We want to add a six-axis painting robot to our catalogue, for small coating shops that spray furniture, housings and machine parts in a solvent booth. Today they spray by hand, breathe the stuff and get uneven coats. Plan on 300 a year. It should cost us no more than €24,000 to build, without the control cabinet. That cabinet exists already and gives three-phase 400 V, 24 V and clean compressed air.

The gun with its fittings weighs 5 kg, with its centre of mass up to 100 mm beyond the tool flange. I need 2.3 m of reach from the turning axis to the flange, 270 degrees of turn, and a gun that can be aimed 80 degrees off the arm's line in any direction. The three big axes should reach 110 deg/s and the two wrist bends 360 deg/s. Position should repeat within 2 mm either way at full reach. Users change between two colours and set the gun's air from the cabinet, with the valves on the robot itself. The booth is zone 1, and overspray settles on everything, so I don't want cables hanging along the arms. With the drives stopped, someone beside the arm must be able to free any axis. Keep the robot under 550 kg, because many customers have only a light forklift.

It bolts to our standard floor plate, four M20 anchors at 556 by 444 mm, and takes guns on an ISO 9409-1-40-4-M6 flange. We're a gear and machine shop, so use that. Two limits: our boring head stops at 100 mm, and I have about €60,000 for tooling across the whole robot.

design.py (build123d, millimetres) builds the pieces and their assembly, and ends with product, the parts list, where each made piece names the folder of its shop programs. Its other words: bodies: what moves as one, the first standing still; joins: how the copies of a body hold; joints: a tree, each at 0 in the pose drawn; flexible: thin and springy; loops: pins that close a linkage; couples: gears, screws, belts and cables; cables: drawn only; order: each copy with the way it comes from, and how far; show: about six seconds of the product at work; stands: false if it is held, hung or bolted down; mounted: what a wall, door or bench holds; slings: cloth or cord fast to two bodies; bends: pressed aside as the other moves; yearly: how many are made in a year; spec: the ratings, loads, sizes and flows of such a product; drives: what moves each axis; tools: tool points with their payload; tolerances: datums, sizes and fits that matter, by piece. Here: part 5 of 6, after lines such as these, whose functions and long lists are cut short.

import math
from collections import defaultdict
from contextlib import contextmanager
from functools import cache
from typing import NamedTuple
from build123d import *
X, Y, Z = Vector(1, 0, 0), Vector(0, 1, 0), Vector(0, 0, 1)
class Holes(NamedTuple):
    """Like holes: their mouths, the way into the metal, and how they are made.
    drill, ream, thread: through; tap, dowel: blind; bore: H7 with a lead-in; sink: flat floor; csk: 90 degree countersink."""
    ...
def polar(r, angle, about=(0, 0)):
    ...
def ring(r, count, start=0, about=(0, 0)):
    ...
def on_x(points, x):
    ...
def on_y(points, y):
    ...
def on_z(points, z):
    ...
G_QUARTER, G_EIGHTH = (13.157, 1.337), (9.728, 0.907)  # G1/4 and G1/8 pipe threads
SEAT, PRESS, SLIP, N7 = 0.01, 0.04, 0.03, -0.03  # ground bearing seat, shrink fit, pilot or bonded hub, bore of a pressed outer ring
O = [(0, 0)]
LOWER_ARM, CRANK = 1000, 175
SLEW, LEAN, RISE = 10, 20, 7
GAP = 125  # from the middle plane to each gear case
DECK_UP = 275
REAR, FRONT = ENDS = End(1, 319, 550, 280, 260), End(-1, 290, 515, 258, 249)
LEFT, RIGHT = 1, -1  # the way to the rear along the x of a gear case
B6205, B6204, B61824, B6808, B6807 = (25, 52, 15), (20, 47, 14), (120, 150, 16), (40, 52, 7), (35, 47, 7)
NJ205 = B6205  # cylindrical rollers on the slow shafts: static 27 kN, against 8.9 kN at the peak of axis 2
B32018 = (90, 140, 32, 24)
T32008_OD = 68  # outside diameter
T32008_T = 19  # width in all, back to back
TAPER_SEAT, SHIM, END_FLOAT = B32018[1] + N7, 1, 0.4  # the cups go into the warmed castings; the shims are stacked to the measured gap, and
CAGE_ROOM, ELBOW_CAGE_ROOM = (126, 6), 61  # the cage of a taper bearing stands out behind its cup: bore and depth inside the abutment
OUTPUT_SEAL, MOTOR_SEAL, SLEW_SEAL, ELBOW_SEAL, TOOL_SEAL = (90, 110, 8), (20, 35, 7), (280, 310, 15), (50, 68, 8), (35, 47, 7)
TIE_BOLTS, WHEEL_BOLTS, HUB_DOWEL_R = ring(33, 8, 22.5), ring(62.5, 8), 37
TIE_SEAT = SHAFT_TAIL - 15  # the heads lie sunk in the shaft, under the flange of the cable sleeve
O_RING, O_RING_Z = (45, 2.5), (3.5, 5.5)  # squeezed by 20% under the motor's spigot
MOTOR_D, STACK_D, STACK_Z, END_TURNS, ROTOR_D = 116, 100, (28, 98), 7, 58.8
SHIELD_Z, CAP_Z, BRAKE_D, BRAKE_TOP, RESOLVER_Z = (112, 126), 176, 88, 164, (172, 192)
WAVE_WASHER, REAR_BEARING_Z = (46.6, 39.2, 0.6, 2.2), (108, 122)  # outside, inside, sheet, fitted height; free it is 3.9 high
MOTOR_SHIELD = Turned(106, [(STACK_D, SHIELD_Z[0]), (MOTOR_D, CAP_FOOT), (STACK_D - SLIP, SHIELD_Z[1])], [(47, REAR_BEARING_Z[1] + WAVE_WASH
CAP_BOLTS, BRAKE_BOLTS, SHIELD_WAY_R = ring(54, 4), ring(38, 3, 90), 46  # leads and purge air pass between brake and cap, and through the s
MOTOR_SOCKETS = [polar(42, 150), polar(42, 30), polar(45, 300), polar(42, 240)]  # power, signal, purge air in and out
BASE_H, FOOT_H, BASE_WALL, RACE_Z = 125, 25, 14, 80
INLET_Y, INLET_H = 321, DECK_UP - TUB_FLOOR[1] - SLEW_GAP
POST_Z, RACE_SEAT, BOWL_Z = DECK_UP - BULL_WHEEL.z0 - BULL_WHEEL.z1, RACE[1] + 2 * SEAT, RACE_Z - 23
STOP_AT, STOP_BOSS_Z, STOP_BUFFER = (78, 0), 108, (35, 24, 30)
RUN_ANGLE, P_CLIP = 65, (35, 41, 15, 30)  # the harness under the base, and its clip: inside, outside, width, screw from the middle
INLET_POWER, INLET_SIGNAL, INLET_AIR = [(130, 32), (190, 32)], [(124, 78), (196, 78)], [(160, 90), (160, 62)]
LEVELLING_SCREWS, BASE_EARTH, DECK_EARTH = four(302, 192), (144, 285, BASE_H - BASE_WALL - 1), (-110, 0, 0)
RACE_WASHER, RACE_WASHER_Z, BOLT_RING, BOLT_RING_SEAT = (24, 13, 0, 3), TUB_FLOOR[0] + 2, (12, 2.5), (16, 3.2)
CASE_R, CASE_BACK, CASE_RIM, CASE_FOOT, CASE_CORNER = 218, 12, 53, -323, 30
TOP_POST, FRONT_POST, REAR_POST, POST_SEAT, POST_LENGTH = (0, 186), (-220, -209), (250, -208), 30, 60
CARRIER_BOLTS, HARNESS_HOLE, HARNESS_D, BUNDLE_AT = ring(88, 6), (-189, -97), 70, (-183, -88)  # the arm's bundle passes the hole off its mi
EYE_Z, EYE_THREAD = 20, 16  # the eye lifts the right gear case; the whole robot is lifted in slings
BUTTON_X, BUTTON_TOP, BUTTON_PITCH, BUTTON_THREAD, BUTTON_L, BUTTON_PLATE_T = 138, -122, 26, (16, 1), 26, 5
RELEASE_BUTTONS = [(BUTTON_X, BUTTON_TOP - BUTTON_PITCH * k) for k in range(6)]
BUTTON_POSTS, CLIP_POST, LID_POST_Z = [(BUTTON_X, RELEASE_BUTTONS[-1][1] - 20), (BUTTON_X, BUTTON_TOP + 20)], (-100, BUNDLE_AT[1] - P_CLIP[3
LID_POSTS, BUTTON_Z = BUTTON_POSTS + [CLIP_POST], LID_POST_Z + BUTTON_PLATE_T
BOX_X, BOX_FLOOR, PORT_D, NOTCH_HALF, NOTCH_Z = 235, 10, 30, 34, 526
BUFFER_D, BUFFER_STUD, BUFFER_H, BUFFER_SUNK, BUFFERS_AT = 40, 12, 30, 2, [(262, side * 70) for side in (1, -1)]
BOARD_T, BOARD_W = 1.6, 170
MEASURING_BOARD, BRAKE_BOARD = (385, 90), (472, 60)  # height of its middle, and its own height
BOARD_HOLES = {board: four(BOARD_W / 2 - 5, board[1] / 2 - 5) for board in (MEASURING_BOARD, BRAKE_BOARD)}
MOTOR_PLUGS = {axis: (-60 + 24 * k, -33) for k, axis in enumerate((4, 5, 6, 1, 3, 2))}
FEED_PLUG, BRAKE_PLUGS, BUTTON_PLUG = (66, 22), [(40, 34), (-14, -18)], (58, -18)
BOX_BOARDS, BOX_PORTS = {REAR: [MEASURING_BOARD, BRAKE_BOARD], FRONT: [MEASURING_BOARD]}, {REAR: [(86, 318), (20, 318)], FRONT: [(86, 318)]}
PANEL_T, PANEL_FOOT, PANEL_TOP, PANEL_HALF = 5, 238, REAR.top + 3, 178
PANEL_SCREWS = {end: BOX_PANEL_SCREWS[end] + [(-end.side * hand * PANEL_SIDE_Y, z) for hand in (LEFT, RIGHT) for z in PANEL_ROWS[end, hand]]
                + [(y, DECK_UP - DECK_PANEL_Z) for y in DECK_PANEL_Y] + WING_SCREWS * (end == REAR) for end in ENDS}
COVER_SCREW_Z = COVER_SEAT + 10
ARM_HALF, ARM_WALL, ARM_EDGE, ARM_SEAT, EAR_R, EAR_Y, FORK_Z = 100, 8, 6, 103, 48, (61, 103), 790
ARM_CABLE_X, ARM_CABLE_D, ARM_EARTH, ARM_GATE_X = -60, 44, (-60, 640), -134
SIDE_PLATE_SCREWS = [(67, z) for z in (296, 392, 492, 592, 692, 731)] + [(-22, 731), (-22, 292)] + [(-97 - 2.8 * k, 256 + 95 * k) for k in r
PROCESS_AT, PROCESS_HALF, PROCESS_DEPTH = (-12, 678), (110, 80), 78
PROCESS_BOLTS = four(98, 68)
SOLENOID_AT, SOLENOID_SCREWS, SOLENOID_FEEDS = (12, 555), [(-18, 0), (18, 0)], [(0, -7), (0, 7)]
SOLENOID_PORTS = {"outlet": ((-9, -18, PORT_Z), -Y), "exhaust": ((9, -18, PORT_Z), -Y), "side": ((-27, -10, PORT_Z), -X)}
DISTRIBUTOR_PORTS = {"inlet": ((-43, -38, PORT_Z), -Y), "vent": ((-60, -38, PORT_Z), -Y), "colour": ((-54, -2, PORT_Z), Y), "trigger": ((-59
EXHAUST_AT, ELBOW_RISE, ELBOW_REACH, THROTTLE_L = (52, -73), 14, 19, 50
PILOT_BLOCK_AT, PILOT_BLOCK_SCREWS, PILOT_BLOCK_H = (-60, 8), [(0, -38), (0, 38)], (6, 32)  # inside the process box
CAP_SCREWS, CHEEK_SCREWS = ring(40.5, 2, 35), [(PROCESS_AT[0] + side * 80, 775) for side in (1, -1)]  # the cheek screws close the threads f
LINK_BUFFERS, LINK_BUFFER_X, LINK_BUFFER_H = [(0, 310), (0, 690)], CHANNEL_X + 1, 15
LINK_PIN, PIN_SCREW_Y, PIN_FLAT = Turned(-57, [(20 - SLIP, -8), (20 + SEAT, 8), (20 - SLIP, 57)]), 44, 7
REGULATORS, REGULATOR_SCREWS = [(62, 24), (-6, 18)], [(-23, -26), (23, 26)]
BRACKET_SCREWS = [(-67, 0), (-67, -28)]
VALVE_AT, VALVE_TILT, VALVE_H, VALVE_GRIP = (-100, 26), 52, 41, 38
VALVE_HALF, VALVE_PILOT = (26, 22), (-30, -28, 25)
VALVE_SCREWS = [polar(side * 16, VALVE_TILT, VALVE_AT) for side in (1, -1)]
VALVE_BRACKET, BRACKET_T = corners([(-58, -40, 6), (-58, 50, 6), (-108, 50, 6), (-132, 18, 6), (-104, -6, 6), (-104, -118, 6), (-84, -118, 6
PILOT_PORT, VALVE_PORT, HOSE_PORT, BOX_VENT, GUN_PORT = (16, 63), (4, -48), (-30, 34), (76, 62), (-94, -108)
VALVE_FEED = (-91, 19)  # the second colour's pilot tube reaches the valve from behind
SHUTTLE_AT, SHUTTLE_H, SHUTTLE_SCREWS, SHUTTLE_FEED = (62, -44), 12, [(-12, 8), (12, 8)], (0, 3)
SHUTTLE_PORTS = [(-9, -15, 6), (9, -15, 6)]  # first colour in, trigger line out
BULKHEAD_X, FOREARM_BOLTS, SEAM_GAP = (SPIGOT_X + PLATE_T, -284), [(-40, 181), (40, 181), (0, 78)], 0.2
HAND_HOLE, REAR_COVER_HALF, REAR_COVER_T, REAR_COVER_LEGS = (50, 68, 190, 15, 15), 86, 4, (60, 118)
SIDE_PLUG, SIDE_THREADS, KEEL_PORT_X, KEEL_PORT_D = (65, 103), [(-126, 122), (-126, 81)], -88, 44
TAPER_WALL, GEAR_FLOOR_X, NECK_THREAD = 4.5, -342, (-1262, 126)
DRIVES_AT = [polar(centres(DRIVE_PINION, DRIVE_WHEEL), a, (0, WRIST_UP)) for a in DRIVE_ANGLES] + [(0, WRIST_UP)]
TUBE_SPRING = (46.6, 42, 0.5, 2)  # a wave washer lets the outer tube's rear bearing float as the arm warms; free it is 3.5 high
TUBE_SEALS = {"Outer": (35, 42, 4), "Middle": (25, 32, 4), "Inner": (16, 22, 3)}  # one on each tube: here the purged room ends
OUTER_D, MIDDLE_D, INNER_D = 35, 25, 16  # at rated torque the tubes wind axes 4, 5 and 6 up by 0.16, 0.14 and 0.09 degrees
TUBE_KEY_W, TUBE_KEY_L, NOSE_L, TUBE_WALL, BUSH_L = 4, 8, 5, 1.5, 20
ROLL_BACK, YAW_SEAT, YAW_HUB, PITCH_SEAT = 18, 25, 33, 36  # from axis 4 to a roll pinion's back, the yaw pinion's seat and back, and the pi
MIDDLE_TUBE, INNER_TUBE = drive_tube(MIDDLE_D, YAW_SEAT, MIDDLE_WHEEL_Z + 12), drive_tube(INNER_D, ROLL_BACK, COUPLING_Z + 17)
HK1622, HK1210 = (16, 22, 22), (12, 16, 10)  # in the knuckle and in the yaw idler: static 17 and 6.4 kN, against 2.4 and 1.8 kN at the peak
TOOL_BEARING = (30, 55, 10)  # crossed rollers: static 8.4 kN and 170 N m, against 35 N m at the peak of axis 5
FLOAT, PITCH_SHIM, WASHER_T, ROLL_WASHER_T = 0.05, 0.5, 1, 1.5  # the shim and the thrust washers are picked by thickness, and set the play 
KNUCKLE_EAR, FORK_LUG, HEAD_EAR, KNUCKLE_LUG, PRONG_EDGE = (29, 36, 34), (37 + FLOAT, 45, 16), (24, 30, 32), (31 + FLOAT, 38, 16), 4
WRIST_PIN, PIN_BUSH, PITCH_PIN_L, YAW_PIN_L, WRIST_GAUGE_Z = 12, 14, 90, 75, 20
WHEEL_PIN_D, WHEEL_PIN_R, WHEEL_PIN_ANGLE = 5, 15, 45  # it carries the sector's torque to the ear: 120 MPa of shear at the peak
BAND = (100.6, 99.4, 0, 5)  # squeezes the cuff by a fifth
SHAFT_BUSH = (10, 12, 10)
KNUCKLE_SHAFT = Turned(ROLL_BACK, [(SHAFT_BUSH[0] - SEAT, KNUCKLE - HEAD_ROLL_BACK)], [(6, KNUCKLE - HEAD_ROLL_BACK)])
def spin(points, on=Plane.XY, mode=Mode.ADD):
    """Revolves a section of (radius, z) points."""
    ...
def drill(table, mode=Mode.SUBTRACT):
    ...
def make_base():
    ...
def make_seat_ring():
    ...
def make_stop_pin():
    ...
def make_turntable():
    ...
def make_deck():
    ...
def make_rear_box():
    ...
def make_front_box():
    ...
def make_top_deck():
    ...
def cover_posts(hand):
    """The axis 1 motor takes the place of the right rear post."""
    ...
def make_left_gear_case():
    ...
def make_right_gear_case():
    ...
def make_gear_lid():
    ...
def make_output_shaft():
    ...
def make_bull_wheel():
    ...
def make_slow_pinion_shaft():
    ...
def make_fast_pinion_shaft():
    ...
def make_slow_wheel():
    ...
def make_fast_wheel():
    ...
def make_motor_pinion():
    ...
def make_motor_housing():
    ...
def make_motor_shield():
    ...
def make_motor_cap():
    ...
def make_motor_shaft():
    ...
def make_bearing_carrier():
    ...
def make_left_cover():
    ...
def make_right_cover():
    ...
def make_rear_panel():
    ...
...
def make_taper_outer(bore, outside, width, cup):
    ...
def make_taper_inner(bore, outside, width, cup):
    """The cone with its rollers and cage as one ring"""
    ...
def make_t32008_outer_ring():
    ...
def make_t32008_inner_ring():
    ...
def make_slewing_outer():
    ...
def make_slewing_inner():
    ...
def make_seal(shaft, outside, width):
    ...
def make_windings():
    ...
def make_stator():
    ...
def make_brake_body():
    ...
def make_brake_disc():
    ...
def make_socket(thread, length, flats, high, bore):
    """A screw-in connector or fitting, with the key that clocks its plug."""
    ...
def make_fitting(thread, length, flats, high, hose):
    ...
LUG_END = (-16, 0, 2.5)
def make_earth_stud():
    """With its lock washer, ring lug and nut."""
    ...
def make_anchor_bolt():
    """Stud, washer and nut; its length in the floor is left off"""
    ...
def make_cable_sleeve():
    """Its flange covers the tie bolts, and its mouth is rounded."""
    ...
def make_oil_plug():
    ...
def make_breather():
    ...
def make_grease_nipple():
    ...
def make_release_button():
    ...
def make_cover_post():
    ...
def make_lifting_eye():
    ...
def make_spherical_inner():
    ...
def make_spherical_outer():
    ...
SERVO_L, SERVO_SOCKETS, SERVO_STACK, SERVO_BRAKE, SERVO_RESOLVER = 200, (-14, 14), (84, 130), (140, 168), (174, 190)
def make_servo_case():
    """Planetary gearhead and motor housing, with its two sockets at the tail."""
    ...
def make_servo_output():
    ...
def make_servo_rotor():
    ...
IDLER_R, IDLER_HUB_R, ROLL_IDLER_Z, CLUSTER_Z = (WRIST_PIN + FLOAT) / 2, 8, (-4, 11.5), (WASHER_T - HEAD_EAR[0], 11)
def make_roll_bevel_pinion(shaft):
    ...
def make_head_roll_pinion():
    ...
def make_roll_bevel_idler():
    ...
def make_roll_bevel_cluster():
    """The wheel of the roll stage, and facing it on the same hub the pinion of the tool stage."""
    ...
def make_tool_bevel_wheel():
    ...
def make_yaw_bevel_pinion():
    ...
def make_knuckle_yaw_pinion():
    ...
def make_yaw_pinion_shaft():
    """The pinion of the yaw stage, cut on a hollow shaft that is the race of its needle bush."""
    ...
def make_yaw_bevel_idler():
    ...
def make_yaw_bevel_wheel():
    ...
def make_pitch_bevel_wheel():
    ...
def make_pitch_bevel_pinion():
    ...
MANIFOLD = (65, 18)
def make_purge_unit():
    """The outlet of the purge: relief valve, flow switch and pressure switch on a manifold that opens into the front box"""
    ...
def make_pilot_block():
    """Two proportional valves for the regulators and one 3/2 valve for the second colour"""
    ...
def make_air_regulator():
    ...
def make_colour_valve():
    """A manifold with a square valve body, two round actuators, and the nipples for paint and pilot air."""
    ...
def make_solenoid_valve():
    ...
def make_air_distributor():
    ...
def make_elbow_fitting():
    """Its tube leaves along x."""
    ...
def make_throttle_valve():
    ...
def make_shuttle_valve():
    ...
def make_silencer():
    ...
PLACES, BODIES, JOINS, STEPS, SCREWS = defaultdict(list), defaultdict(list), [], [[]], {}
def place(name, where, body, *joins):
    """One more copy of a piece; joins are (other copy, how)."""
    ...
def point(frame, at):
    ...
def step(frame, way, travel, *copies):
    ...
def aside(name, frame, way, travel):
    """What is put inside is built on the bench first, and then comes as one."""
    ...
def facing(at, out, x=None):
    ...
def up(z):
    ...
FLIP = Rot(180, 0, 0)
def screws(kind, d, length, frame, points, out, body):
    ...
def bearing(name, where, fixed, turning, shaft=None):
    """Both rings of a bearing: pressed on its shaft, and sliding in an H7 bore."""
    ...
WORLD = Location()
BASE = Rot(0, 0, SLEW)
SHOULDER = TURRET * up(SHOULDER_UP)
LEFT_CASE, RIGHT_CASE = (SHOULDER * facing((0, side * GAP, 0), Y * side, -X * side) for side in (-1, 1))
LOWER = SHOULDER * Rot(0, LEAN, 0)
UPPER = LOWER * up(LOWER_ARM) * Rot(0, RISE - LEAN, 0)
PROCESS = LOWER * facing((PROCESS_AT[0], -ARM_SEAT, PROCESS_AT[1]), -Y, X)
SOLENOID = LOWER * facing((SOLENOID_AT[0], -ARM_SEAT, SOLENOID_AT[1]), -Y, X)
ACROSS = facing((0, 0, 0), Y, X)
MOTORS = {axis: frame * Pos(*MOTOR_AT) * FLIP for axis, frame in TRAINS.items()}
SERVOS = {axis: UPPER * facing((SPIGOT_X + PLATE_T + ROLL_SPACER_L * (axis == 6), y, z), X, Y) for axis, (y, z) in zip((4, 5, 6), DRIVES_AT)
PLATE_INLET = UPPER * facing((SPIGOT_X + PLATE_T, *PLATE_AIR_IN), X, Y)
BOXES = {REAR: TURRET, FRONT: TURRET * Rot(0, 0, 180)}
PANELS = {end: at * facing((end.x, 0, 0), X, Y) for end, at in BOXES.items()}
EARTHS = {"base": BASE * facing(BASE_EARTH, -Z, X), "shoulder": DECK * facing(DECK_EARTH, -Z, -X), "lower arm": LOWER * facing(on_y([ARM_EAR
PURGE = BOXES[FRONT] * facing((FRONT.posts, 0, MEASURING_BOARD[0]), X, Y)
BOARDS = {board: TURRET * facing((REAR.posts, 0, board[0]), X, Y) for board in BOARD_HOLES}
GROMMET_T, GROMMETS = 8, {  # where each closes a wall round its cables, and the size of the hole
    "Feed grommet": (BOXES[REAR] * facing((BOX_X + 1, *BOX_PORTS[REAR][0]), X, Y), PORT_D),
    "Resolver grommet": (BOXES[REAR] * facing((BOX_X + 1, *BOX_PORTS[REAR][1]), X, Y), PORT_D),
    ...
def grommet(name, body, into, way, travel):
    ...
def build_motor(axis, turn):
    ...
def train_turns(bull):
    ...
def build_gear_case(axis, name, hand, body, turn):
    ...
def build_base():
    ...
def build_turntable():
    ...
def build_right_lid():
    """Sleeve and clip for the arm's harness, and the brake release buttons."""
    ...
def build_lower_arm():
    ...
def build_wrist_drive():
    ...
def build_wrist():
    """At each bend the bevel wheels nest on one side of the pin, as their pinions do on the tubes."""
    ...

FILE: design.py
def build_upper_arm():
    with aside("upper arm", UPPER, Z, 110):
        housing = step(UPPER, Z, 1, place("Rear housing", UPPER, "upper arm"))
        grommet("Keel grommet", "upper arm", housing, -Z, 65)
        with aside("forearm", UPPER, -X, 310):
            build_wrist_drive()
            build_wrist()
        screws("Cap", 8, 50, UPPER, on_x(FOREARM_BOLTS, BULKHEAD_X[1]), X, "upper arm")
        for side in (1, -1):
            screws("Button", 10, 12, UPPER, on_y([SIDE_PLUG], side * 93), Y * side, "upper arm")
            screws("Set", 6, 6, UPPER, on_y(SIDE_THREADS, side * 95), Y * side, "upper arm")
            step(UPPER, Y * side, 10, place("Vent plug", UPPER * facing(on_y([NECK_THREAD], side * 47)[0], Y * side), "upper arm"))
    shaft = step(UPPER, Y, 200, place("Elbow shaft", UPPER * ACROSS, "upper arm", (housing, "press")))
    for side in (1, -1):
        ear = LOWER * facing((0, 0, LOWER_ARM), Y * side, X) * Rot(0, 0, -70 * (side > 0))
        step(ear, Z, 50, place("Elbow spacer", ear, "upper arm"))
        step(ear, Z, 40, *bearing(32008, ear * up(70 + T32008_T) * FLIP, "lower arm", "upper arm", shaft=shaft))
        step(ear, Z, 20, place("Elbow shim", ear * up(70 + T32008_T), "lower arm"))
        step(ear, Z, 20, place("Elbow cap", ear * up(EAR_Y[1]), "lower arm"))
        screws("Cap", 5, 16, ear, on_z(CAP_SCREWS, EAR_Y[1] + 4), Z, "lower arm")
    screws("Cap", 8, 35, UPPER, [(CRANK, side * PIN_SCREW_Y, -PIN_FLAT) for side in (1, -1)], -Z, "upper arm")


def build_covers():
    for name, board in (("Measuring board", MEASURING_BOARD), ("Brake release board", BRAKE_BOARD)):
        step(WORLD, X, 65, place(name, BOARDS[board], "shoulder"))
        screws("Cap", 3, 8, BOARDS[board], on_z(BOARD_HOLES[board], BOARD_T), Z, "shoulder")
    step(PURGE, Z, 65, place("Purge unit", PURGE, "shoulder"))
    screws("Cap", 3, 8, PURGE, on_z(BOARD_HOLES[MEASURING_BOARD], 3), Z, "shoulder")
    step(WORLD, Z, 20, place("Lifting eye", SHOULDER * Pos(0, GAP + EYE_Z, CASE_R - 2), "shoulder"))
    for name, hand, at in (("Left cover", LEFT, LEFT_CASE), ("Right cover", RIGHT, RIGHT_CASE)):
        step(at, Z, 20, *(place("Cover post", at * Pos(*xy, POST_SEAT), "shoulder") for xy in cover_posts(hand)))
        step(at, Z, 160, place(name, at, "shoulder"))
        screws("Cap", 8, 25, at, on_z(cover_posts(hand), COVER_SCREW_Z), Z, "shoulder")
    for name, end in (("Rear", REAR), ("Front", FRONT)):
        at = PANELS[end]
        step(at, Z, 10, place(f"{name} panel seal", BOXES[end], "shoulder", (f"{name} box-1", "glue")))
        step(at, Z, 10, place(f"{name} panel", at, "shoulder"))
        screws("Countersunk", 5, 16, at, on_z(PANEL_SCREWS[end], PANEL_T), Z, "shoulder")
    step(LOWER, Y, 10, place("Side plate", LOWER * facing((0, ARM_SEAT + SIDE_PLATE_T, 0), -Y, X), "lower arm"))
    screws("Button", 5, 14, LOWER, on_y(SIDE_PLATE_SCREWS, ARM_SEAT + SIDE_PLATE_T), Y, "lower arm")
    screws("Button", 5, 14, LOWER, on_y(CHEEK_SCREWS, -ARM_HALF), -Y, "lower arm")
    step(UPPER, X, 30, place("Rear cover seal", UPPER, "upper arm", ("Rear housing-1", "glue")))
    step(UPPER, X, 30, place("Rear cover", UPPER, "upper arm"))
    for holes in REAR_COVER_THREADS:
        screws("Button", 5, 12, UPPER, [Vector(at) - holes.way * REAR_COVER_T for at in holes.at], -holes.way, "upper arm")


COLOUR_VALVE = PROCESS * Pos(*VALVE_AT, PROCESS_DEPTH + BRACKET_T) * Rot(0, 0, VALVE_TILT)
PILOT_BLOCK = PROCESS * Pos(*PILOT_BLOCK_AT)
SHUTTLE = PROCESS * Pos(*SHUTTLE_AT, PROCESS_DEPTH)
TRIGGER_TURN = 100
TRIGGER = SOLENOID * facing(DISTRIBUTOR_PORTS["trigger"][0], Z, X) * Rot(0, 0, TRIGGER_TURN)
EXHAUST = SOLENOID * Pos(*EXHAUST_AT, ARM_HALF - ARM_SEAT) * Rot(0, 0, 160)

def build_process():
    top = PROCESS * up(PROCESS_DEPTH)
    step(PROCESS, Z, 10, place("Pilot block", PILOT_BLOCK, "lower arm"))
    screws("Cap", 5, 16, PILOT_BLOCK, on_z(PILOT_BLOCK_SCREWS, PILOT_BLOCK_H[0]), Z, "lower arm")
    step(PROCESS, Z, 40, place("Process box", PROCESS, "lower arm"))
    screws("Cap", 6, 30, PROCESS, on_z(PROCESS_BOLTS, 20), Z, "lower arm")
    for at, out in ((PILOT_PORT + (PROCESS_DEPTH,), Z), (VALVE_PORT + (PROCESS_DEPTH,), Z), (on_y([HOSE_PORT], 3 - PROCESS_HALF[1])[0], -Y)):
        step(PROCESS, out, 10, place("Tube fitting", PROCESS * facing(at, out), "lower arm"))
    for xy in REGULATORS:
        step(top, Z, 10, place("Air regulator", top * Pos(*xy), "lower arm"))
        screws("Cap", 5, 60, top * Pos(*xy), on_z(REGULATOR_SCREWS, 53), Z, "lower arm")
    step(top, Z, 10, place("Shuttle valve", SHUTTLE, "lower arm"))
    screws("Cap", 5, 20, SHUTTLE, on_z(SHUTTLE_SCREWS, SHUTTLE_H), Z, "lower arm")
    step(top, Z, 80, place("Valve bracket", top, "lower arm"))
    screws("Cap", 5, 16, top, on_z(BRACKET_SCREWS, BRACKET_T), Z, "lower arm")
    step(top, Z, 10, place("Tube fitting", top * Pos(*GUN_PORT, BRACKET_T), "lower arm"))  # for the gun's hose
    step(top, Z, 20, place("Colour valve", COLOUR_VALVE, "lower arm"))
    screws("Cap", 5, 45, top, on_z(VALVE_SCREWS, BRACKET_T + VALVE_GRIP), Z, "lower arm")
    step(SOLENOID, Z, 10, place("Elbow fitting", EXHAUST, "lower arm"))
    with aside("solenoid valve", SOLENOID, Z, 60):
        step(SOLENOID, Z, 1, place("Solenoid valve", SOLENOID, "lower arm"))
        step(SOLENOID, -X, 10, place("Air distributor", SOLENOID, "lower arm"))
        for port, name in (("outlet", "Throttle valve"), ("exhaust", "Tube fitting"), ("inlet", "Tube fitting"), ("vent", "Silencer"), ("colour", "Tube fitting"),
                           ("trigger", "Elbow fitting"), ("gauge", "Elbow fitting")):
            at, out = {**SOLENOID_PORTS, **DISTRIBUTOR_PORTS}[port]
            step(SOLENOID, out, 10, place(name, SOLENOID * facing(at, out, X) * Rot(0, 0, {"trigger": TRIGGER_TURN, "gauge": -40}.get(port, 30)), "lower arm"))
    screws("Cap", 5, 45, SOLENOID, on_z(SOLENOID_SCREWS, 35), Z, "lower arm")


build_base()
build_turntable()
build_gear_case(3, "Left gear case", LEFT, "crank", -RISE)
build_lower_arm()
build_gear_case(2, "Right gear case", RIGHT, "lower arm", LEAN)
screws("Cap", 12, 180, RIGHT_CASE * Rot(0, 0, LEAN), on_z(TIE_BOLTS, TIE_SEAT), Z, "lower arm")
build_right_lid()
build_motor(1, train_turns(-SLEW)[2])
build_upper_arm()
build_covers()
build_process()


# ================================================================ harness and air tubes; a way is a list of (body, corner)
CABLES, CABLE_BEND, BUNDLE_BEND = [], 31, 24.5
BUNDLE_R, TIED = 15.5, 0.72  # the arm's bundle fans out at each grommet, which keeps 3 mm of rubber between its holes; elsewhere it is tied closer
POWER, SIGNAL, SAFE, EARTH, AIR = "black rubber", "grey plastic", "#8fb8de plastic", "green and yellow plastic", "#2a9fd6 plastic"


def way(body, frame, *points):
    return [(body, Vector(point(frame, at))) for at in points]


def lane(middle, offset, tied=()):
    """A way beside the middle of a bundle, and nearer to it at the corners that are tied."""
    ways = [(b - a).normalized() for (_, a), (_, b) in zip(middle, middle[1:])]
    beside = [(middle[0][0], middle[0][1] + Vector(offset))]
    for (body, corner), before, after in zip(middle[1:], ways, ways[1:] + ways[-1:]):
        at, mitre = beside[-1][1], before + after
        beside.append((body, at + before * ((corner - at).dot(mitre) / before.dot(mitre))))
    return [(body, corner + (at - corner) * (TIED if (body, corner) in tied else 1)) for (body, corner), (_, at) in zip(middle, beside)]


def cable(d, finish, route, bend=CABLE_BEND):
    """Lays a cable along a way, with each corner rounded as widely as its legs allow."""
    legs = [b - a for (_, a), (_, b) in zip(route, route[1:])]
    turns = [0, *(math.tan(math.radians(a.get_angle(b) / 2)) for a, b in zip(legs, legs[1:])), 0]
    room = [min(bend, (leg.length - 1) / max(a + b, 0.001)) for leg, a, b in zip(legs, turns, turns[1:])]
    through = [(*route[0], legs[0])]
    for k, (body, corner) in enumerate(route[1:-1], 1):
        reach = turns[k] * min(room[k - 1:k + 1])
        through += [(body, corner + leg.normalized() * (side * reach), leg) for side, leg in ((-1, legs[k - 1]), (1, legs[k]))] if reach > 0.5 else [(body, corner, legs[k])]
    through.append((*route[-1], legs[-1]))
    CABLES.append({"d": d, "finish": finish, "through": [[body, [round(v, 2) for v in at], [round(v, 4) for v in leg.normalized()]] for body, at, leg in through]})


def shoulder(*points):
    return way("shoulder", WORLD, *points)


def passing(body, name, xy=(0, 0), sense=1):
    """Straight through a grommet."""
    return way(body, GROMMETS[name][0], (*xy, 0), (*xy, GROMMET_T))[::sense]


def under_base(xy):
    """Through the clip under the slewing ring to the foot of the hollow post."""
    z = BOWL_Z - P_CLIP[1] / 2
    return lane(way("base", BASE, (0, 0, RACE_Z), (0, 0, z), (*polar(215, RUN_ANGLE), z)), (*xy, 0))[:0:-1]


def from_base(inlet, xy, top):
    """From the back of a socket or fitting, under the slewing ring and up through the hollow post, where it twists"""
    x, z = inlet
    return way("base", BASE, (x, INLET_Y - (8 if inlet in INLET_AIR else 10), z), (x, 268, z)) + under_base(xy) + shoulder((*xy, top))


def to_motor(axis, socket, run):
    return way("shoulder", MOTORS[axis], *((*MOTOR_SOCKETS[socket], CAP_Z + z) for z in (run, 18, 4)))


def through_case(xy, start):
    """Up the inner face of the right gear case, and through it beside the bundle."""
    at = GROMMETS["Shoulder grommet"][0]
    return way("shoulder", at, (xy[0], *start), (*xy, start[1])) + passing("shoulder", "Shoulder grommet", xy) + way("shoulder", at, (*xy, 22))


def to_slewing_motor(socket, xy, start, run):
    return through_case(xy, start) + to_motor(1, socket, run)


def from_board(plug, port, dy, dz, to_x, board=MEASURING_BOARD):
    """From a plug on a board, round the lower edge of the measuring board and out through a port of the rear box."""
    y, z = BOX_PORTS[REAR][port]
    return (way("shoulder", BOARDS[board], (*plug, BOARD_T), (*plug, 44), (y + dy, z + dz - board[0], 44))
            + passing("shoulder", ("Feed grommet", "Resolver grommet")[port], (dy, dz), -1) + shoulder((to_x, y + dy, z + dz)))


def from_front_box(xy, inside, run):
    """Out through the port of the front box, from so far inside it."""
    at = GROMMETS["Purge grommet"][0]
    return way("shoulder", at, (*xy, inside)) + passing("shoulder", "Purge grommet", xy, -1) + way("shoulder", at, (*xy, -run))


def from_purge_unit(y, z, xy, run):
    """From the end of the manifold."""
    return way("shoulder", PURGE, (MANIFOLD[0], y, z), (BOX_PORTS[FRONT][0][0] + xy[0], y, z)) + from_front_box(xy, z + FRONT.posts - BOX_X - 1, run)


def through_shoulder(xy):
    """Under the top deck, through the right gear case, under its dome, back through the hollow shaft and up into the lower arm"""
    (x, y), beside, clipped = BUNDLE_AT, tuple(Vector(BUNDLE_AT) - Vector(HARNESS_HOLE))[:2], LID_POST_Z + P_CLIP[1] / 2
    tied = way("shoulder", RIGHT_CASE, (x, y, 60), (x, y, clipped), (-62, y, clipped), (0, 0, 181)) + way("lower arm", LOWER, (0, 25, 0))
    middle = (way("shoulder", RIGHT_CASE, (x, y - 57, -38), (x, y - 7, -38), (x, y, -4)) + passing("shoulder", "Shoulder grommet", beside) + way("shoulder", RIGHT_CASE, (x, y, 20)) + tied
              + way("lower arm", LOWER, (ARM_CABLE_X, 0, 150)) + passing("lower arm", "Arm foot grommet") + way("lower arm", LOWER, (ARM_CABLE_X, 0, 300)))
    return lane(middle, (*xy, 0), tied)


def over_elbow(arm_way):
    """On up the lower arm, in a slack loop between its ears, and through the keel."""
    loop, inside = way("lower arm", LOWER, (42, 0, 842), (32, 0, 922)), way("upper arm", UPPER, (-50, 0, 80), (40, 0, 80))
    middle = (way("lower arm", LOWER, (ARM_CABLE_X, 0, 300)) + passing("lower arm", "Arm top grommet") + way("lower arm", LOWER, (ARM_CABLE_X, 0, 832)) + loop
              + way("upper arm", UPPER, (KEEL_PORT_X, 0, -62)) + passing("upper arm", "Keel grommet") + way("upper arm", UPPER, (KEEL_PORT_X, 0, 38)) + inside)
    return arm_way + lane(middle, arm_way[-1][1] - middle[0][1], loop + inside)[1:]


def to_wrist_motor(axis, socket):
    y, z = DRIVES_AT[axis - 4]
    y += SERVO_SOCKETS[socket]
    loop = [(105, y / 2, 80), (105, y, 156)] if axis == 6 else [(85, y, 80), (85, y, 138), (5, y, 138), (-40, y, z)]
    return way("upper arm", UPPER, *loop) + way("upper arm", SERVOS[axis], (SERVO_SOCKETS[socket], 0, SERVO_L + 14))


POST_LANES, ARM_LANES = ring(12, 8) + ring(3.5, 3), [through_shoulder(xy) for xy in ring(BUNDLE_R, 10) + O]


def lay_cables():
    (main, wrist), (signal, valves) = INLET_POWER, INLET_SIGNAL
    mains, wrists = ring(5.3, 3, 270, main), ring(4, 3, 270, wrist)
    base_lug, deck_lug, arm_lug = (way(body, at, LUG_END) for body, at in EARTHS.items())
    y, z, xy = BASE_EARTH[1], BASE_EARTH[2] - LUG_END[2], polar(15.5, 247.5)
    cable(3, EARTH, way("base", BASE, (main[0], INLET_Y - 10, main[1] + 8), (main[0], 298, main[1] + 8), (110, 298, 60), (110, 298, z), (114, y, z)) + base_lug)
    cable(3, EARTH, base_lug + way("base", BASE, (104, y, z), (104, y, 52), (108, 235, 52)) + under_base(xy) + shoulder((*xy, 322), (-65, 0, 322), (-65, 0, DECK_UP + LUG_END[2])) + deck_lug)
    cable(3, EARTH, deck_lug + shoulder((-78, 0, DECK_UP + LUG_END[2]), (-60, 60, 290), (-40, 40, 462), (100, 50, 445)) + ARM_LANES[9] + way("lower arm", EARTHS["lower arm"], (-60, *LUG_END[1:])) + arm_lug, BUNDLE_BEND)
    cable(9, POWER, from_base(mains[1], POST_LANES[1], 390) + shoulder((15, 105, 405)) + to_slewing_motor(0, (-26, -2), (-92, -29), 48))
    cable(9, POWER, from_base(mains[0], POST_LANES[5], 350) + shoulder((-120, -105, 385)) + to_motor(2, 0, 54))
    cable(9, POWER, from_base(mains[2], POST_LANES[3], 345) + shoulder((-20, 105, 380)) + to_motor(3, 0, 54))
    cable(8, SIGNAL, from_base(signal, POST_LANES[2], 335) + shoulder((0, 90, 330)) + from_board(FEED_PLUG, 0, 5.5, -5, 70)[::-1])
    cable(5, SIGNAL, from_board(MOTOR_PLUGS[1], 1, 6, -6, 136) + shoulder((140, 50, 400)) + to_slewing_motor(1, (-20, 21), (-50, -50), 72))
    cable(5, SIGNAL, from_board(MOTOR_PLUGS[2], 0, -4, -8, 120) + shoulder((110, -100, 295), (-200, -112, 340)) + to_motor(2, 1, 56))
    cable(5, SIGNAL, from_board(MOTOR_PLUGS[3], 0, 4, 6, 134) + shoulder((115, 117, 332)) + to_motor(3, 1, 46))
    for at in MOTORS.values():  # inside each main motor, from its sockets to windings, brake and resolver
        under = CAP_Z - 6
        cable(3, POWER, way("shoulder", at, (*polar(SHIELD_WAY_R, 150), under), (*polar(SHIELD_WAY_R, 150), STACK_Z[1] + END_TURNS)))
        cable(2, SIGNAL, way("shoulder", at, (*MOTOR_SOCKETS[1], under), (*MOTOR_SOCKETS[1], BRAKE_TOP)))
        cable(1.2, SIGNAL, way("shoulder", at, *((*polar(r, 30), z) for r, z in ((39, under), (39, BRAKE_TOP + 1), (21, BRAKE_TOP + 1), (21, RESOLVER_Z[0])))))
    for k, axis in enumerate((4, 5, 6)):  # all that goes on to the arm turns aside below the crank's circle
        cable(6, POWER, from_base(wrists[k], POST_LANES[(4, 6, 8)[k]], (340, 375, 390)[k]) + shoulder((-15, 92 + 6 * k, 436 + 7 * k)) + over_elbow(ARM_LANES[2 * k]) + to_wrist_motor(axis, 0), BUNDLE_BEND)
        cable(5, SIGNAL, from_board(MOTOR_PLUGS[axis], 1, *((-7, -4), (-6, 4), (1, 7))[k], 137 - 6 * (k == 1)) + shoulder((147 - 6 * (k == 1), 60 + 7 * k, 400))
              + over_elbow(ARM_LANES[2 * k + 1]) + to_wrist_motor(axis, 1), BUNDLE_BEND)
    cable(6, SIGNAL, way("shoulder", BOARDS[MEASURING_BOARD], (*BRAKE_PLUGS[0], BOARD_T), (*BRAKE_PLUGS[0], 36)) + way("shoulder", BOARDS[BRAKE_BOARD], (*BRAKE_PLUGS[1], 36), (*BRAKE_PLUGS[1], BOARD_T)))
    branches = [Vector(x - 22, y, BUTTON_Z - BUTTON_L + 6) for x, y in RELEASE_BUTTONS]
    (x, y, z), xy = branches[0], (3, -27)
    lead = way("shoulder", RIGHT_CASE, Vector(*HARNESS_HOLE, z) + Vector(xy), (-135, y + 24, z), (x, y + 24, z), branches[0])
    cable(5, SIGNAL, from_board(BUTTON_PLUG, 0, -8.5, -0.5, 122, BRAKE_BOARD) + through_case(xy, (-110, -17)) + lead)
    for ends in zip(branches, branches[1:]):
        cable(5, SIGNAL, way("shoulder", RIGHT_CASE, *ends))
    for branch in branches:  # a pair of cores to each, from a moulded joint
        cable(3, SIGNAL, way("shoulder", RIGHT_CASE, branch, branch + X * 15))
    cable(4, SAFE, from_base(polar(3, 0, valves), POST_LANES[9], 335) + from_purge_unit(-8, 14, (-1, 9), 215)[::-1])
    cable(5, SAFE, from_base(polar(3, 180, valves), POST_LANES[10], 360) + shoulder((-35, 40, 390), (70, 70, 440)) + ARM_LANES[7] + way("lower arm", PROCESS, (-8, 0, -50), (-8, 0, 26))
          + way("lower arm", PILOT_BLOCK, (22, -PILOT_BLOCK_AT[1], 26)), BUNDLE_BEND)
    cable(3, SAFE, way("lower arm", PILOT_BLOCK, (22, -14, 12)) + way("lower arm", PROCESS, (-6, -6, 12), (-6, -6, -28)) + way("lower arm", SOLENOID, (-12, 10, -28), (*SOLENOID_FEEDS[0], -28), (*SOLENOID_FEEDS[0], 0)))


def lay_purge_air():
    """One path through every room with live parts: wrist gear room, rear housing, motor 3, motor 1, rear box, motor 2, front box, and out through the purge unit: 18 l.
    12 l/min take 0.12 bar of the feed, and the rear housing stands at 0.06 bar. Forearm and wrist hold nothing live; they lie beyond the tubes' seals, open to the air.
    An open cover or a kinked tube anywhere takes flow and pressure from the outlet"""
    inlet, outlet = GROMMETS["Resolver grommet"][0], GROMMETS["Feed grommet"][0]
    cable(6, AIR, from_base(INLET_AIR[0], POST_LANES[7], 395) + shoulder((13, 45, 415), (70, 45, 445)) + over_elbow(ARM_LANES[6])
          + way("upper arm", UPPER, (70, -30, 85), (60, -66, 150), (-170, -55, 145)) + way("upper arm", PLATE_INLET, (0, 0, 60), (0, 0, 0)), BUNDLE_BEND)
    cable(8, AIR, way("upper arm", UPPER, (165, 30, 75)) + over_elbow(ARM_LANES[8])[:0:-1] + to_motor(3, 2, 54), BUNDLE_BEND)
    cable(6, AIR, to_motor(3, 3, 58)[::-1] + to_slewing_motor(2, (-26, 11), (-66, -41), 60))
    cable(6, AIR, to_slewing_motor(3, (-22, -15), (-75, -19.5), 38)[::-1] + shoulder((140, 104, 385), (142, 68, 335)) + way("shoulder", inlet, (8, 3, -24)) + passing("shoulder", "Resolver grommet", (8, 3))
          + way("shoulder", inlet, (8, 3, 34), (8, -14, 56), (-114, -14, 56), (-114, 180, 56)))
    cable(6, AIR, way("shoulder", outlet, (-4, 7, 20)) + passing("shoulder", "Feed grommet", (-4, 7), -1) + way("shoulder", outlet, (-4, 7, -45))
          + shoulder((60, 82, 300), (-90, 82, 300), (-150, -100, 440), (-225, -100, 440)) + to_motor(2, 2, 49))
    cable(6, AIR, to_motor(2, 3, 40)[::-1] + shoulder((-165, -84, 400)) + from_front_box((-8, 2), 20, 150)[::-1])
    cable(6, AIR, from_purge_unit(8, 24, (0, -8), 25))
    for at in MOTORS.values():  # inside each motor a thin-walled tube of the same bore takes the air to the windings first
        cable(5, AIR, way("shoulder", at, (*MOTOR_SOCKETS[2], CAP_Z - 6), *((*polar(SHIELD_WAY_R + 0.5, 300), z) for z in (BRAKE_TOP + 1, MOTOR_SHIELD.start))))


def lay_process_air():
    """The air fitting feeds both regulators, the solenoid valve and the pilot block. The solenoid valve opens the first colour, through a throttle and a distributor
    whose quick exhaust shuts it at once, and whose two self-sealing elbows lead to the shuttle valve and take a test gauge. The shuttle valve feeds the gun's trigger line from either colour. The pilot block opens the second colour,
    and sets the regulators for atomising and fan air, each by a proportional valve of its own.
    The gun, and the air and paint hoses that lead to it, are the user's, and are not fitted."""
    def box(*points):
        return way("lower arm", PROCESS, *points)

    def pilot(x, y, rise):
        return way("lower arm", PILOT_BLOCK, (x, y, PILOT_BLOCK_H[1]), (x, y, rise))

    def port(mouth, *runs):
        return way("lower arm", SOLENOID, *(Vector(mouth[0]) + mouth[1] * run for run in runs))

    (x, y), inner = REGULATORS[1], PROCESS_DEPTH - 6
    cable(8, AIR, from_base(INLET_AIR[1], POST_LANES[0], 385) + shoulder((35, 50, 445)) + ARM_LANES[10] + box((0, 4, -70), (0, 4, 20), (x, y, 55), (x, y, PROCESS_DEPTH)), BUNDLE_BEND)
    cable(6, AIR, box((x + 8, y, PROCESS_DEPTH), (x + 8, y, 40), (*REGULATORS[0], 40), (*REGULATORS[0], PROCESS_DEPTH)))
    cable(6, AIR, box((x, y - 8, PROCESS_DEPTH), (x, y - 8, 57), (0, -6, 22), (0, -6, -40)) + way("lower arm", SOLENOID, (*SOLENOID_FEEDS[1], -40), (*SOLENOID_FEEDS[1], 0)))
    cable(6, "white plastic", port(SOLENOID_PORTS["outlet"], THROTTLE_L - 8, 88) + port(DISTRIBUTOR_PORTS["inlet"], 68, 8))
    cable(6, "white plastic", port(DISTRIBUTOR_PORTS["colour"], 8) + box((HOSE_PORT[0], -PROCESS_HALF[1] - 5, HOSE_PORT[1])))
    cable(6, "white plastic", way("lower arm", TRIGGER, *((run, 0, ELBOW_RISE) for run in (10, 22, 48))) + way("lower arm", SHUTTLE, *((SHUTTLE_PORTS[0][0], run, SHUTTLE_PORTS[0][2]) for run in (-61, -5))))
    x, z = HOSE_PORT
    cable(4, AIR, pilot(12, 0, 46) + box(*((*polar(8, 180, REGULATORS[1]), high) for high in (46, PROCESS_DEPTH))))
    cable(6, AIR, pilot(0, 21, 52) + box((*PILOT_PORT, 52), (*PILOT_PORT, inner)))
    cable(4, AIR, pilot(0, -21, 62) + box((20, -20, 62), *((*polar(8, 270, REGULATORS[0]), high) for high in (62, PROCESS_DEPTH))))
    cable(4, AIR, pilot(-4, 0, 48) + box((*VALVE_FEED, 48), (*VALVE_FEED, PROCESS_DEPTH + BRACKET_T)))
    cable(4, AIR, pilot(4, 0, 44) + box((-44, -20, 44)) + way("lower arm", SHUTTLE, (*SHUTTLE_FEED, 44 - PROCESS_DEPTH), (*SHUTTLE_FEED, 0)))
    cable(6, AIR, box((x, 9 - PROCESS_HALF[1], z), (x, -34, z), (*VALVE_PORT, z + 16), (*VALVE_PORT, inner)))
    cable(6, AIR, box((*REGULATORS[1], PROCESS_DEPTH + 76), (*REGULATORS[1], 180), (*PILOT_PORT, 168), (*PILOT_PORT, PROCESS_DEPTH + 8)))
    cable(6, AIR, way("lower arm", COLOUR_VALVE, VALVE_PILOT, Vector(VALVE_PILOT) - X * 35) + box((-88, -122, 111), (-20, -150, 108), (22, -105, 118), (*VALVE_PORT, 122), (*VALVE_PORT, PROCESS_DEPTH + 8)))
    cable(6, AIR, port(SOLENOID_PORTS["exhaust"], 8, 28) + way("lower arm", EXHAUST, *((run, 0, ELBOW_RISE) for run in (ELBOW_REACH + 14, 10))))


lay_cables()
lay_purge_air()
lay_process_air()


def make_grommet(name):
    """A ribbed rubber plug, punched for the cables that pass it."""
    at, d = GROMMETS[name]
    with BuildPart() as part:
        spin([(0, 0), *((d / 2 + rib, z) for rib, z in ((0, 0), (0, 1), (0.8, 2), (0, 3), (0, 5), (0.8, 6), (0, 7), (0, GROMMET_T))), (0, GROMMET_T)])
        passes = [(point(at.inverse(), p), lead["d"]) for lead in CABLES for _, p, _ in lead["through"]]
        drill([Holes([(x, y, 0)], Z, size, GROMMET_T) for (x, y, z), size in passes if abs(z) < 0.1 and math.hypot(x, y) < d / 2])
    return part.part


def copies(name, piece):
    return [where * piece for where in PLACES[name]]


if __name__ == "__main__":
    assembly = Compound(children=[
        *copies("Base", make_base()),  # Base
        *copies("Turntable", make_turntable()),  # Turntable
        *copies("Deck", make_deck()),  # Deck
        *copies("Crank", make_crank()),  # Crank
        *copies("Rear box", make_rear_box()),  # Rear box
        *copies("Front box", make_front_box()),  # Front box
        *copies("Top deck", make_top_deck()),  # Top deck
        *copies("Left gear case", make_left_gear_case()),  # Left gear case
        *copies("Right gear case", make_right_gear_case()),  # Right gear case
        *copies("Gear lid", make_gear_lid()),  # Gear lid
        *copies("Lower arm", make_lower_arm()),  # Lower arm
        *copies("Left cover", make_left_cover()),  # Left cover
        *copies("Right cover", make_right_cover()),  # Right cover
        *copies("Rear housing", make_rear_housing()),  # Rear housing
        *copies("Tapered arm", make_tapered_arm()),  # Tapered arm
        *copies("Process box", make_process_box()),  # Process box
        *copies("Rear panel", make_rear_panel()),  # Rear panel
        *copies("Front panel", make_front_panel()),  # Front panel
        *copies("Rear cover", make_rear_cover()),  # Rear cover
        *copies("Side plate", make_side_plate()),  # Side plate
        *copies("Valve bracket", make_valve_bracket()),  # Valve bracket
        *copies("Button plate", make_button_plate()),  # Button plate
        *copies("Elbow cap", make_elbow_cap()),  # Elbow cap
        *copies("Motor housing", make_motor_housing()),  # Motor housing
        *copies("Motor cap", make_motor_cap()),  # Motor cap
        *copies("Motor plate", make_motor_plate()),  # Motor plate
        *copies("Roll motor spacer", make_roll_motor_spacer()),  # Roll motor spacer
        *copies("Wrist fork", make_wrist_fork()),  # Wrist fork
        *copies("Wrist knuckle", make_wrist_knuckle()),  # Wrist knuckle
        *copies("Wrist head", make_wrist_head()),  # Wrist head
        *copies("Pitch guard", make_pitch_guard()),  # Pitch guard
        *copies("Yaw guard", make_yaw_guard()),  # Yaw guard
        *copies("Bearing cap", make_bearing_cap()),  # Bearing cap
        *copies("Sleeve ring", make_sleeve_ring()),  # Sleeve ring
        *copies("Seat ring", make_seat_ring()),  # Seat ring
        *copies("Link tube", make_link_tube()),  # Link tube
        *copies("Link eye", make_link_eye()),  # Link eye
        *copies("Outer drive tube", make_outer_drive_tube()),  # Outer drive tube
        *copies("Middle drive tube", make_middle_drive_tube()),  # Middle drive tube
        *copies("Inner drive tube", make_inner_drive_tube()),  # Inner drive tube
        *copies("Bull wheel", make_bull_wheel()),  # Bull wheel
        *copies("Slow wheel", make_slow_wheel()),  # Slow wheel
        *copies("Fast wheel", make_fast_wheel()),  # Fast wheel
        *copies("Slow pinion shaft", make_slow_pinion_shaft()),  # Slow pinion shaft
        *copies("Fast pinion shaft", make_fast_pinion_shaft()),  # Fast pinion shaft
        *copies("Motor pinion", make_motor_pinion()),  # Motor pinion
        *copies("Output shaft", make_output_shaft()),  # Output shaft
        *copies("Motor shaft", make_motor_shaft()),  # Motor shaft
        *copies("Elbow shaft", make_elbow_shaft()),  # Elbow shaft
        *copies("Drive pinion", make_drive_pinion()),  # Drive pinion
        *copies("Outer tube wheel", make_outer_tube_wheel()),  # Outer tube wheel
        *copies("Middle tube wheel", make_middle_tube_wheel()),  # Middle tube wheel
        *copies("Knuckle shaft", make_knuckle_shaft()),  # Knuckle shaft
        *copies("Crank pin", make_crank_pin()),  # Crank pin
        *copies("Link pin", make_link_pin()),  # Link pin
        *copies("Bearing carrier", make_bearing_carrier()),  # Bearing carrier
        *copies("Motor shield", make_motor_shield()),  # Motor shield
        *copies("Elbow spacer", make_elbow_spacer()),  # Elbow spacer
        *copies("Link spacer", make_link_spacer()),  # Link spacer
        *copies("Roll coupling", make_roll_coupling()),  # Roll coupling
        *copies("Tool flange", make_tool_flange()),  # Tool flange
        *copies("Wrist sleeve", make_wrist_sleeve()),  # Wrist sleeve
        *copies("Measuring board", make_measuring_board()),  # Measuring board
        *copies("Brake release board", make_brake_release_board()),  # Brake release board
        *copies("Slewing bearing outer ring", make_slewing_outer()),  # Slewing bearing outer ring
        *copies("Slewing bearing inner ring", make_slewing_inner()),  # Slewing bearing inner ring
        *copies("Bearing 32018 outer ring", make_taper_outer(*B32018)),  # Bearing 32018 outer ring
        *copies("Bearing 32018 inner ring", make_taper_inner(*B32018)),  # Bearing 32018 inner ring
        *copies("Bearing 32008 outer ring", make_t32008_outer_ring()),  # Bearing 32008 outer ring
        *copies("Bearing 32008 inner ring", make_t32008_inner_ring()),  # Bearing 32008 inner ring
        *copies("Bearing 6205 outer ring", make_outer_ring(*B6205)),  # Bearing 6205 outer ring
        *copies("Bearing 6205 inner ring", make_inner_ring(*B6205)),  # Bearing 6205 inner ring
        *copies("Bearing NJ205 outer ring", make_outer_ring(*NJ205, roller_track)),  # Bearing NJ205 outer ring
        *copies("Bearing NJ205 inner ring", make_inner_ring(*NJ205, roller_track)),  # Bearing NJ205 inner ring
        *copies("Bearing 6204 outer ring", make_outer_ring(*B6204)),  # Bearing 6204 outer ring
        *copies("Bearing 6204 inner ring", make_inner_ring(*B6204)),  # Bearing 6204 inner ring
        *copies("Bearing CRB3010 outer ring", make_outer_ring(*TOOL_BEARING, crossed_track)),  # Bearing CRB3010 outer ring
        *copies("Bearing CRB3010 inner ring", make_inner_ring(*TOOL_BEARING, crossed_track)),  # Bearing CRB3010 inner ring
        *copies("Bearing 61824 outer ring", make_outer_ring(*B61824)),  # Bearing 61824 outer ring
        *copies("Bearing 61824 inner ring", make_inner_ring(*B61824)),  # Bearing 61824 inner ring
        *copies("Bearing 6807 outer ring", make_outer_ring(*B6807)),  # Bearing 6807 outer ring
        *copies("Bearing 6807 inner ring", make_inner_ring(*B6807)),  # Bearing 6807 inner ring
        *copies("Bearing 6808 outer ring", make_outer_ring(*B6808)),  # Bearing 6808 outer ring
        *copies("Bearing 6808 inner ring", make_inner_ring(*B6808)),  # Bearing 6808 inner ring
        *copies("Bearing GE20 outer ring", make_spherical_outer()),  # Bearing GE20 outer ring
        *copies("Bearing GE20 inner ring", make_spherical_inner()),  # Bearing GE20 inner ring
        *copies("Motor stator", make_stator()),  # Motor stator
        *copies("Motor windings", make_windings()),  # Motor windings
        *copies("Motor rotor", make_ring(ROTOR_D, 30, *STACK_Z)),  # Motor rotor
        *copies("Brake body", make_brake_body()),  # Brake body
        *copies("Brake disc", make_brake_disc()),  # Brake disc
        *copies("Resolver stator", make_ring(52 - SLIP, 33, *RESOLVER_Z)),  # Resolver stator
        *copies("Resolver rotor", make_ring(32, 12, *RESOLVER_Z)),  # Resolver rotor
        *copies("Wrist motor case", make_servo_case()),  # Wrist motor case
        *copies("Wrist motor stator", make_ring(50, 28, *SERVO_STACK)),  # Wrist motor stator
        *copies("Wrist motor rotor", make_servo_rotor()),  # Wrist motor rotor
        *copies("Wrist motor brake", make_ring(50, 16, *SERVO_BRAKE)),  # Wrist motor brake
        *copies("Wrist motor resolver", make_ring(50, 23, *SERVO_RESOLVER)),  # Wrist motor resolver
        *copies("Wrist gearhead output", make_servo_output()),  # Wrist gearhead output
        *copies("Roll bevel pinion", make_roll_bevel_pinion(INNER_TUBE)),  # Roll bevel pinion
        *copies("Knuckle roll pinion", make_roll_bevel_pinion(KNUCKLE_SHAFT)),  # Knuckle roll pinion
        *copies("Head roll pinion", make_head_roll_pinion()),  # Head roll pinion
        *copies("Roll bevel cluster", make_roll_bevel_cluster()),  # Roll bevel cluster
        *copies("Tool bevel wheel", make_tool_bevel_wheel()),  # Tool bevel wheel
        *copies("Roll bevel idler", make_roll_bevel_idler()),  # Roll bevel idler
        *copies("Yaw bevel idler", make_yaw_bevel_idler()),  # Yaw bevel idler
        *copies("Yaw bevel pinion", make_yaw_bevel_pinion()),  # Yaw bevel pinion
        *copies("Knuckle yaw pinion", make_knuckle_yaw_pinion()),  # Knuckle yaw pinion
        *copies("Yaw pinion shaft", make_yaw_pinion_shaft()),  # Yaw pinion shaft
        *copies("Yaw bevel wheel", make_yaw_bevel_wheel()),  # Yaw bevel wheel
        *copies("Pitch bevel pinion", make_pitch_bevel_pinion()),  # Pitch bevel pinion
        *copies("Pitch bevel wheel", make_pitch_bevel_wheel()),  # Pitch bevel wheel
        *copies("Output seal", make_seal(*OUTPUT_SEAL)),  # Output seal
        *copies("Motor seal", make_seal(*MOTOR_SEAL)),  # Motor seal
        *copies("Slewing seal", make_seal(*SLEW_SEAL)),  # Slewing seal
        *copies("Elbow seal", make_seal(*ELBOW_SEAL)),  # Elbow seal
        *copies("Tool seal", make_seal(*TOOL_SEAL)),  # Tool seal
        *copies("Outer tube seal", make_seal(*TUBE_SEALS["Outer"])),  # Outer tube seal

        *copies("Middle tube seal", make_seal(*TUBE_SEALS["Middle"])),  # Middle tube seal
        *copies("Inner tube seal", make_seal(*TUBE_SEALS["Inner"])),  # Inner tube seal
        *copies("Bush 25x32", make_bush(MIDDLE_D, OUTER_D - 2 * TUBE_WALL, BUSH_L)),  # Bush 25x32
        *copies("Bush 16x22", make_bush(INNER_D, MIDDLE_D - 2 * TUBE_WALL, BUSH_L)),  # Bush 16x22
        *copies("Bush 10x12", make_bush(*SHAFT_BUSH)),  # Bush 10x12
        *copies("Bush 12x14", make_flanged_bush()),  # Bush 12x14
        *copies("Needle bush HK1622", make_needle_bush(*HK1622)),  # Needle bush HK1622
        *copies("Needle bush HK1210", make_needle_bush(*HK1210)),  # Needle bush HK1210
        *copies("Thrust sleeve", make_washer(MIDDLE_D, 30, PITCH_SEAT - YAW_HUB)),  # Thrust sleeve
        *copies("Roll spacer", make_washer(INNER_D, 20, YAW_SEAT - ROLL_BACK)),  # Roll spacer
        *copies("Yaw washer", make_washer(HK1622[0], 30, WASHER_T)),  # Yaw washer
        *copies("Roll washer", make_washer(SHAFT_BUSH[0], 14, ROLL_WASHER_T)),  # Roll washer
        *copies("Idler washer", make_washer(WRIST_PIN, 36, WASHER_T)),  # Idler washer
        *copies("Cluster washer", make_washer(WRIST_PIN, 24, WASHER_T)),  # Cluster washer
        *copies("Pitch shim", make_ring(43, B6808[0] + 0.1, 0, PITCH_SHIM)),  # Pitch shim
        *copies("Idler spacer", make_washer(WRIST_PIN, 15, ROLL_IDLER_Z[0] + KNUCKLE_EAR[0] - COLLAR_L - FLOAT)),  # Idler spacer
        *copies("Pin collar", make_pin_collar()),  # Pin collar
        *copies("Wrist pin", make_dowel(WRIST_PIN + SEAT, PITCH_PIN_L)),  # Wrist pin
        *copies("Head pin", make_dowel(WRIST_PIN + SEAT, YAW_PIN_L)),  # Head pin
        *copies("Wheel pin", make_dowel(WHEEL_PIN_D + SEAT, 12)),  # Wheel pin
        *copies("Stop pin", make_stop_pin()),  # Stop pin
        *copies("Stop buffer", make_ring(STOP_BUFFER[0], 0.97 * STOP_BUFFER[1], 0, STOP_BUFFER[2])),  # Stop buffer
        *copies("Output shim", make_ring(B32018[1] - 0.2, CAGE_ROOM[0], 0, SHIM)),  # Output shim
        *copies("Elbow shim", make_ring(T32008_OD - 0.2, ELBOW_CAGE_ROOM, 0, SHIM)),  # Elbow shim
        *copies("Circlip", make_circlip()),  # Circlip
        *copies("Wave washer", make_wave_washer(*WAVE_WASHER)),  # Wave washer
        *copies("Tube spring", make_wave_washer(*TUBE_SPRING)),  # Tube spring
        *copies("O-ring", make_o_ring(*O_RING)),  # O-ring
        *copies("Bolt O-ring", make_o_ring(*BOLT_RING)),  # Bolt O-ring
        *copies("Rear panel seal", make_panel_seal(REAR)),  # Rear panel seal
        *copies("Front panel seal", make_panel_seal(FRONT)),  # Front panel seal
        *copies("Rear cover seal", make_cover_seal()),  # Rear cover seal
        *copies("Hardened washer", make_ring(*RACE_WASHER)),  # Hardened washer
        *copies("Stop pad", make_stop_pad()),  # Stop pad
        *copies("Front buffer", make_buffer(BUFFER_H)),  # Front buffer
        *copies("Link buffer", make_buffer(LINK_BUFFER_H)),  # Link buffer
        *copies("Band clamp", make_ring(*BAND)),  # Band clamp
        *copies("Harness clip", make_harness_clip()),  # Harness clip
        *copies("Feed grommet", make_grommet("Feed grommet")),  # Feed grommet
        *copies("Resolver grommet", make_grommet("Resolver grommet")),  # Resolver grommet
        *copies("Purge grommet", make_grommet("Purge grommet")),  # Purge grommet
        *copies("Shoulder grommet", make_grommet("Shoulder grommet")),  # Shoulder grommet
        *copies("Arm foot grommet", make_grommet("Arm foot grommet")),  # Arm foot grommet
        *copies("Arm top grommet", make_grommet("Arm top grommet")),  # Arm top grommet
        *copies("Keel grommet", make_grommet("Keel grommet")),  # Keel grommet
        *copies("Cable sleeve", make_cable_sleeve()),  # Cable sleeve
        *copies("Vent plug", make_set_screw(6, 6)),  # Vent plug
        *copies("Wheel key", make_key()),  # Wheel key
        *copies("Tube key", make_tube_key()),  # Tube key
        *copies("Crank pin washer", make_ring(24, 8.4, 0, 2)),  # Crank pin washer
        *copies("Oil plug", make_oil_plug()),  # Oil plug
        *copies("Breather", make_breather()),  # Breather
        *copies("Grease nipple", make_grease_nipple()),  # Grease nipple
        *copies("Release button", make_release_button()),  # Release button
        *copies("Cover post", make_cover_post()),  # Cover post
        *copies("Earth stud", make_earth_stud()),  # Earth stud
        *copies("Anchor bolt", make_anchor_bolt()),  # Anchor bolt
        *copies("Lifting eye", make_lifting_eye()),  # Lifting eye
        *copies("Power socket", make_socket(25, 10, 30, 36, 24)),  # Power socket
        *copies("Signal socket", make_socket(20, 10, 25, 26, 19)),  # Signal socket
        *copies("Valve socket", make_socket(20, 10, 25, 26, 17)),  # Valve socket
        *copies("Motor power socket", make_socket(12, 6, 14, 18, 10)),  # Motor power socket
        *copies("Motor signal socket", make_socket(12, 6, 14, 16, 10)),  # Motor signal socket
        *copies("Air fitting", make_fitting(G_QUARTER[0], 8, 17, 20, 8)),  # Air fitting
        *copies("Purge inlet", make_fitting(G_QUARTER[0], 8, 17, 20, 6)),  # Purge inlet
        *copies("Purge fitting", make_fitting(G_EIGHTH[0], 6, 13, 14, 6)),  # Purge fitting
        *copies("Return fitting", make_fitting(G_EIGHTH[0], 6, 14, 17, 8)),  # Return fitting
        *copies("Tube fitting", make_fitting(G_EIGHTH[0], 6, 13, 17, 6)),  # Tube fitting
        *copies("Purge unit", make_purge_unit()),  # Purge unit
        *copies("Pilot block", make_pilot_block()),  # Pilot block
        *copies("Air regulator", make_air_regulator()),  # Air regulator
        *copies("Colour valve", make_colour_valve()),  # Colour valve
        *copies("Solenoid valve", make_solenoid_valve()),  # Solenoid valve
        *copies("Air distributor", make_air_distributor()),  # Air distributor
        *copies("Throttle valve", make_throttle_valve()),  # Throttle valve
        *copies("Elbow fitting", make_elbow_fitting()),  # Elbow fitting
        *copies("Silencer", make_silencer()),  # Silencer
        *copies("Shuttle valve", make_shuttle_valve()),  # Shuttle valve
        *copies("Dowel 8x20", make_dowel(8, 20)),  # Dowel 8x20
        *copies("Diamond pin", make_diamond_pin()),  # Diamond pin
        *copies("Coupling pin", make_dowel(4, 24)),  # Coupling pin
        *copies("Cap screw M6x10", make_cap_screw(6, 10)),  # Cap screw M6x10
        *copies("Cap screw M12x45", make_cap_screw(12, 45)),  # Cap screw M12x45
        *copies("Countersunk screw M8x25", make_sunk_screw(8, 25)),  # Countersunk screw M8x25
        *copies("Cap screw M12x60", make_cap_screw(12, 60)),  # Cap screw M12x60
        *copies("Cap screw M10x25", make_cap_screw(10, 25)),  # Cap screw M10x25
        *copies("Cap screw M12x180", make_cap_screw(12, 180)),  # Cap screw M12x180
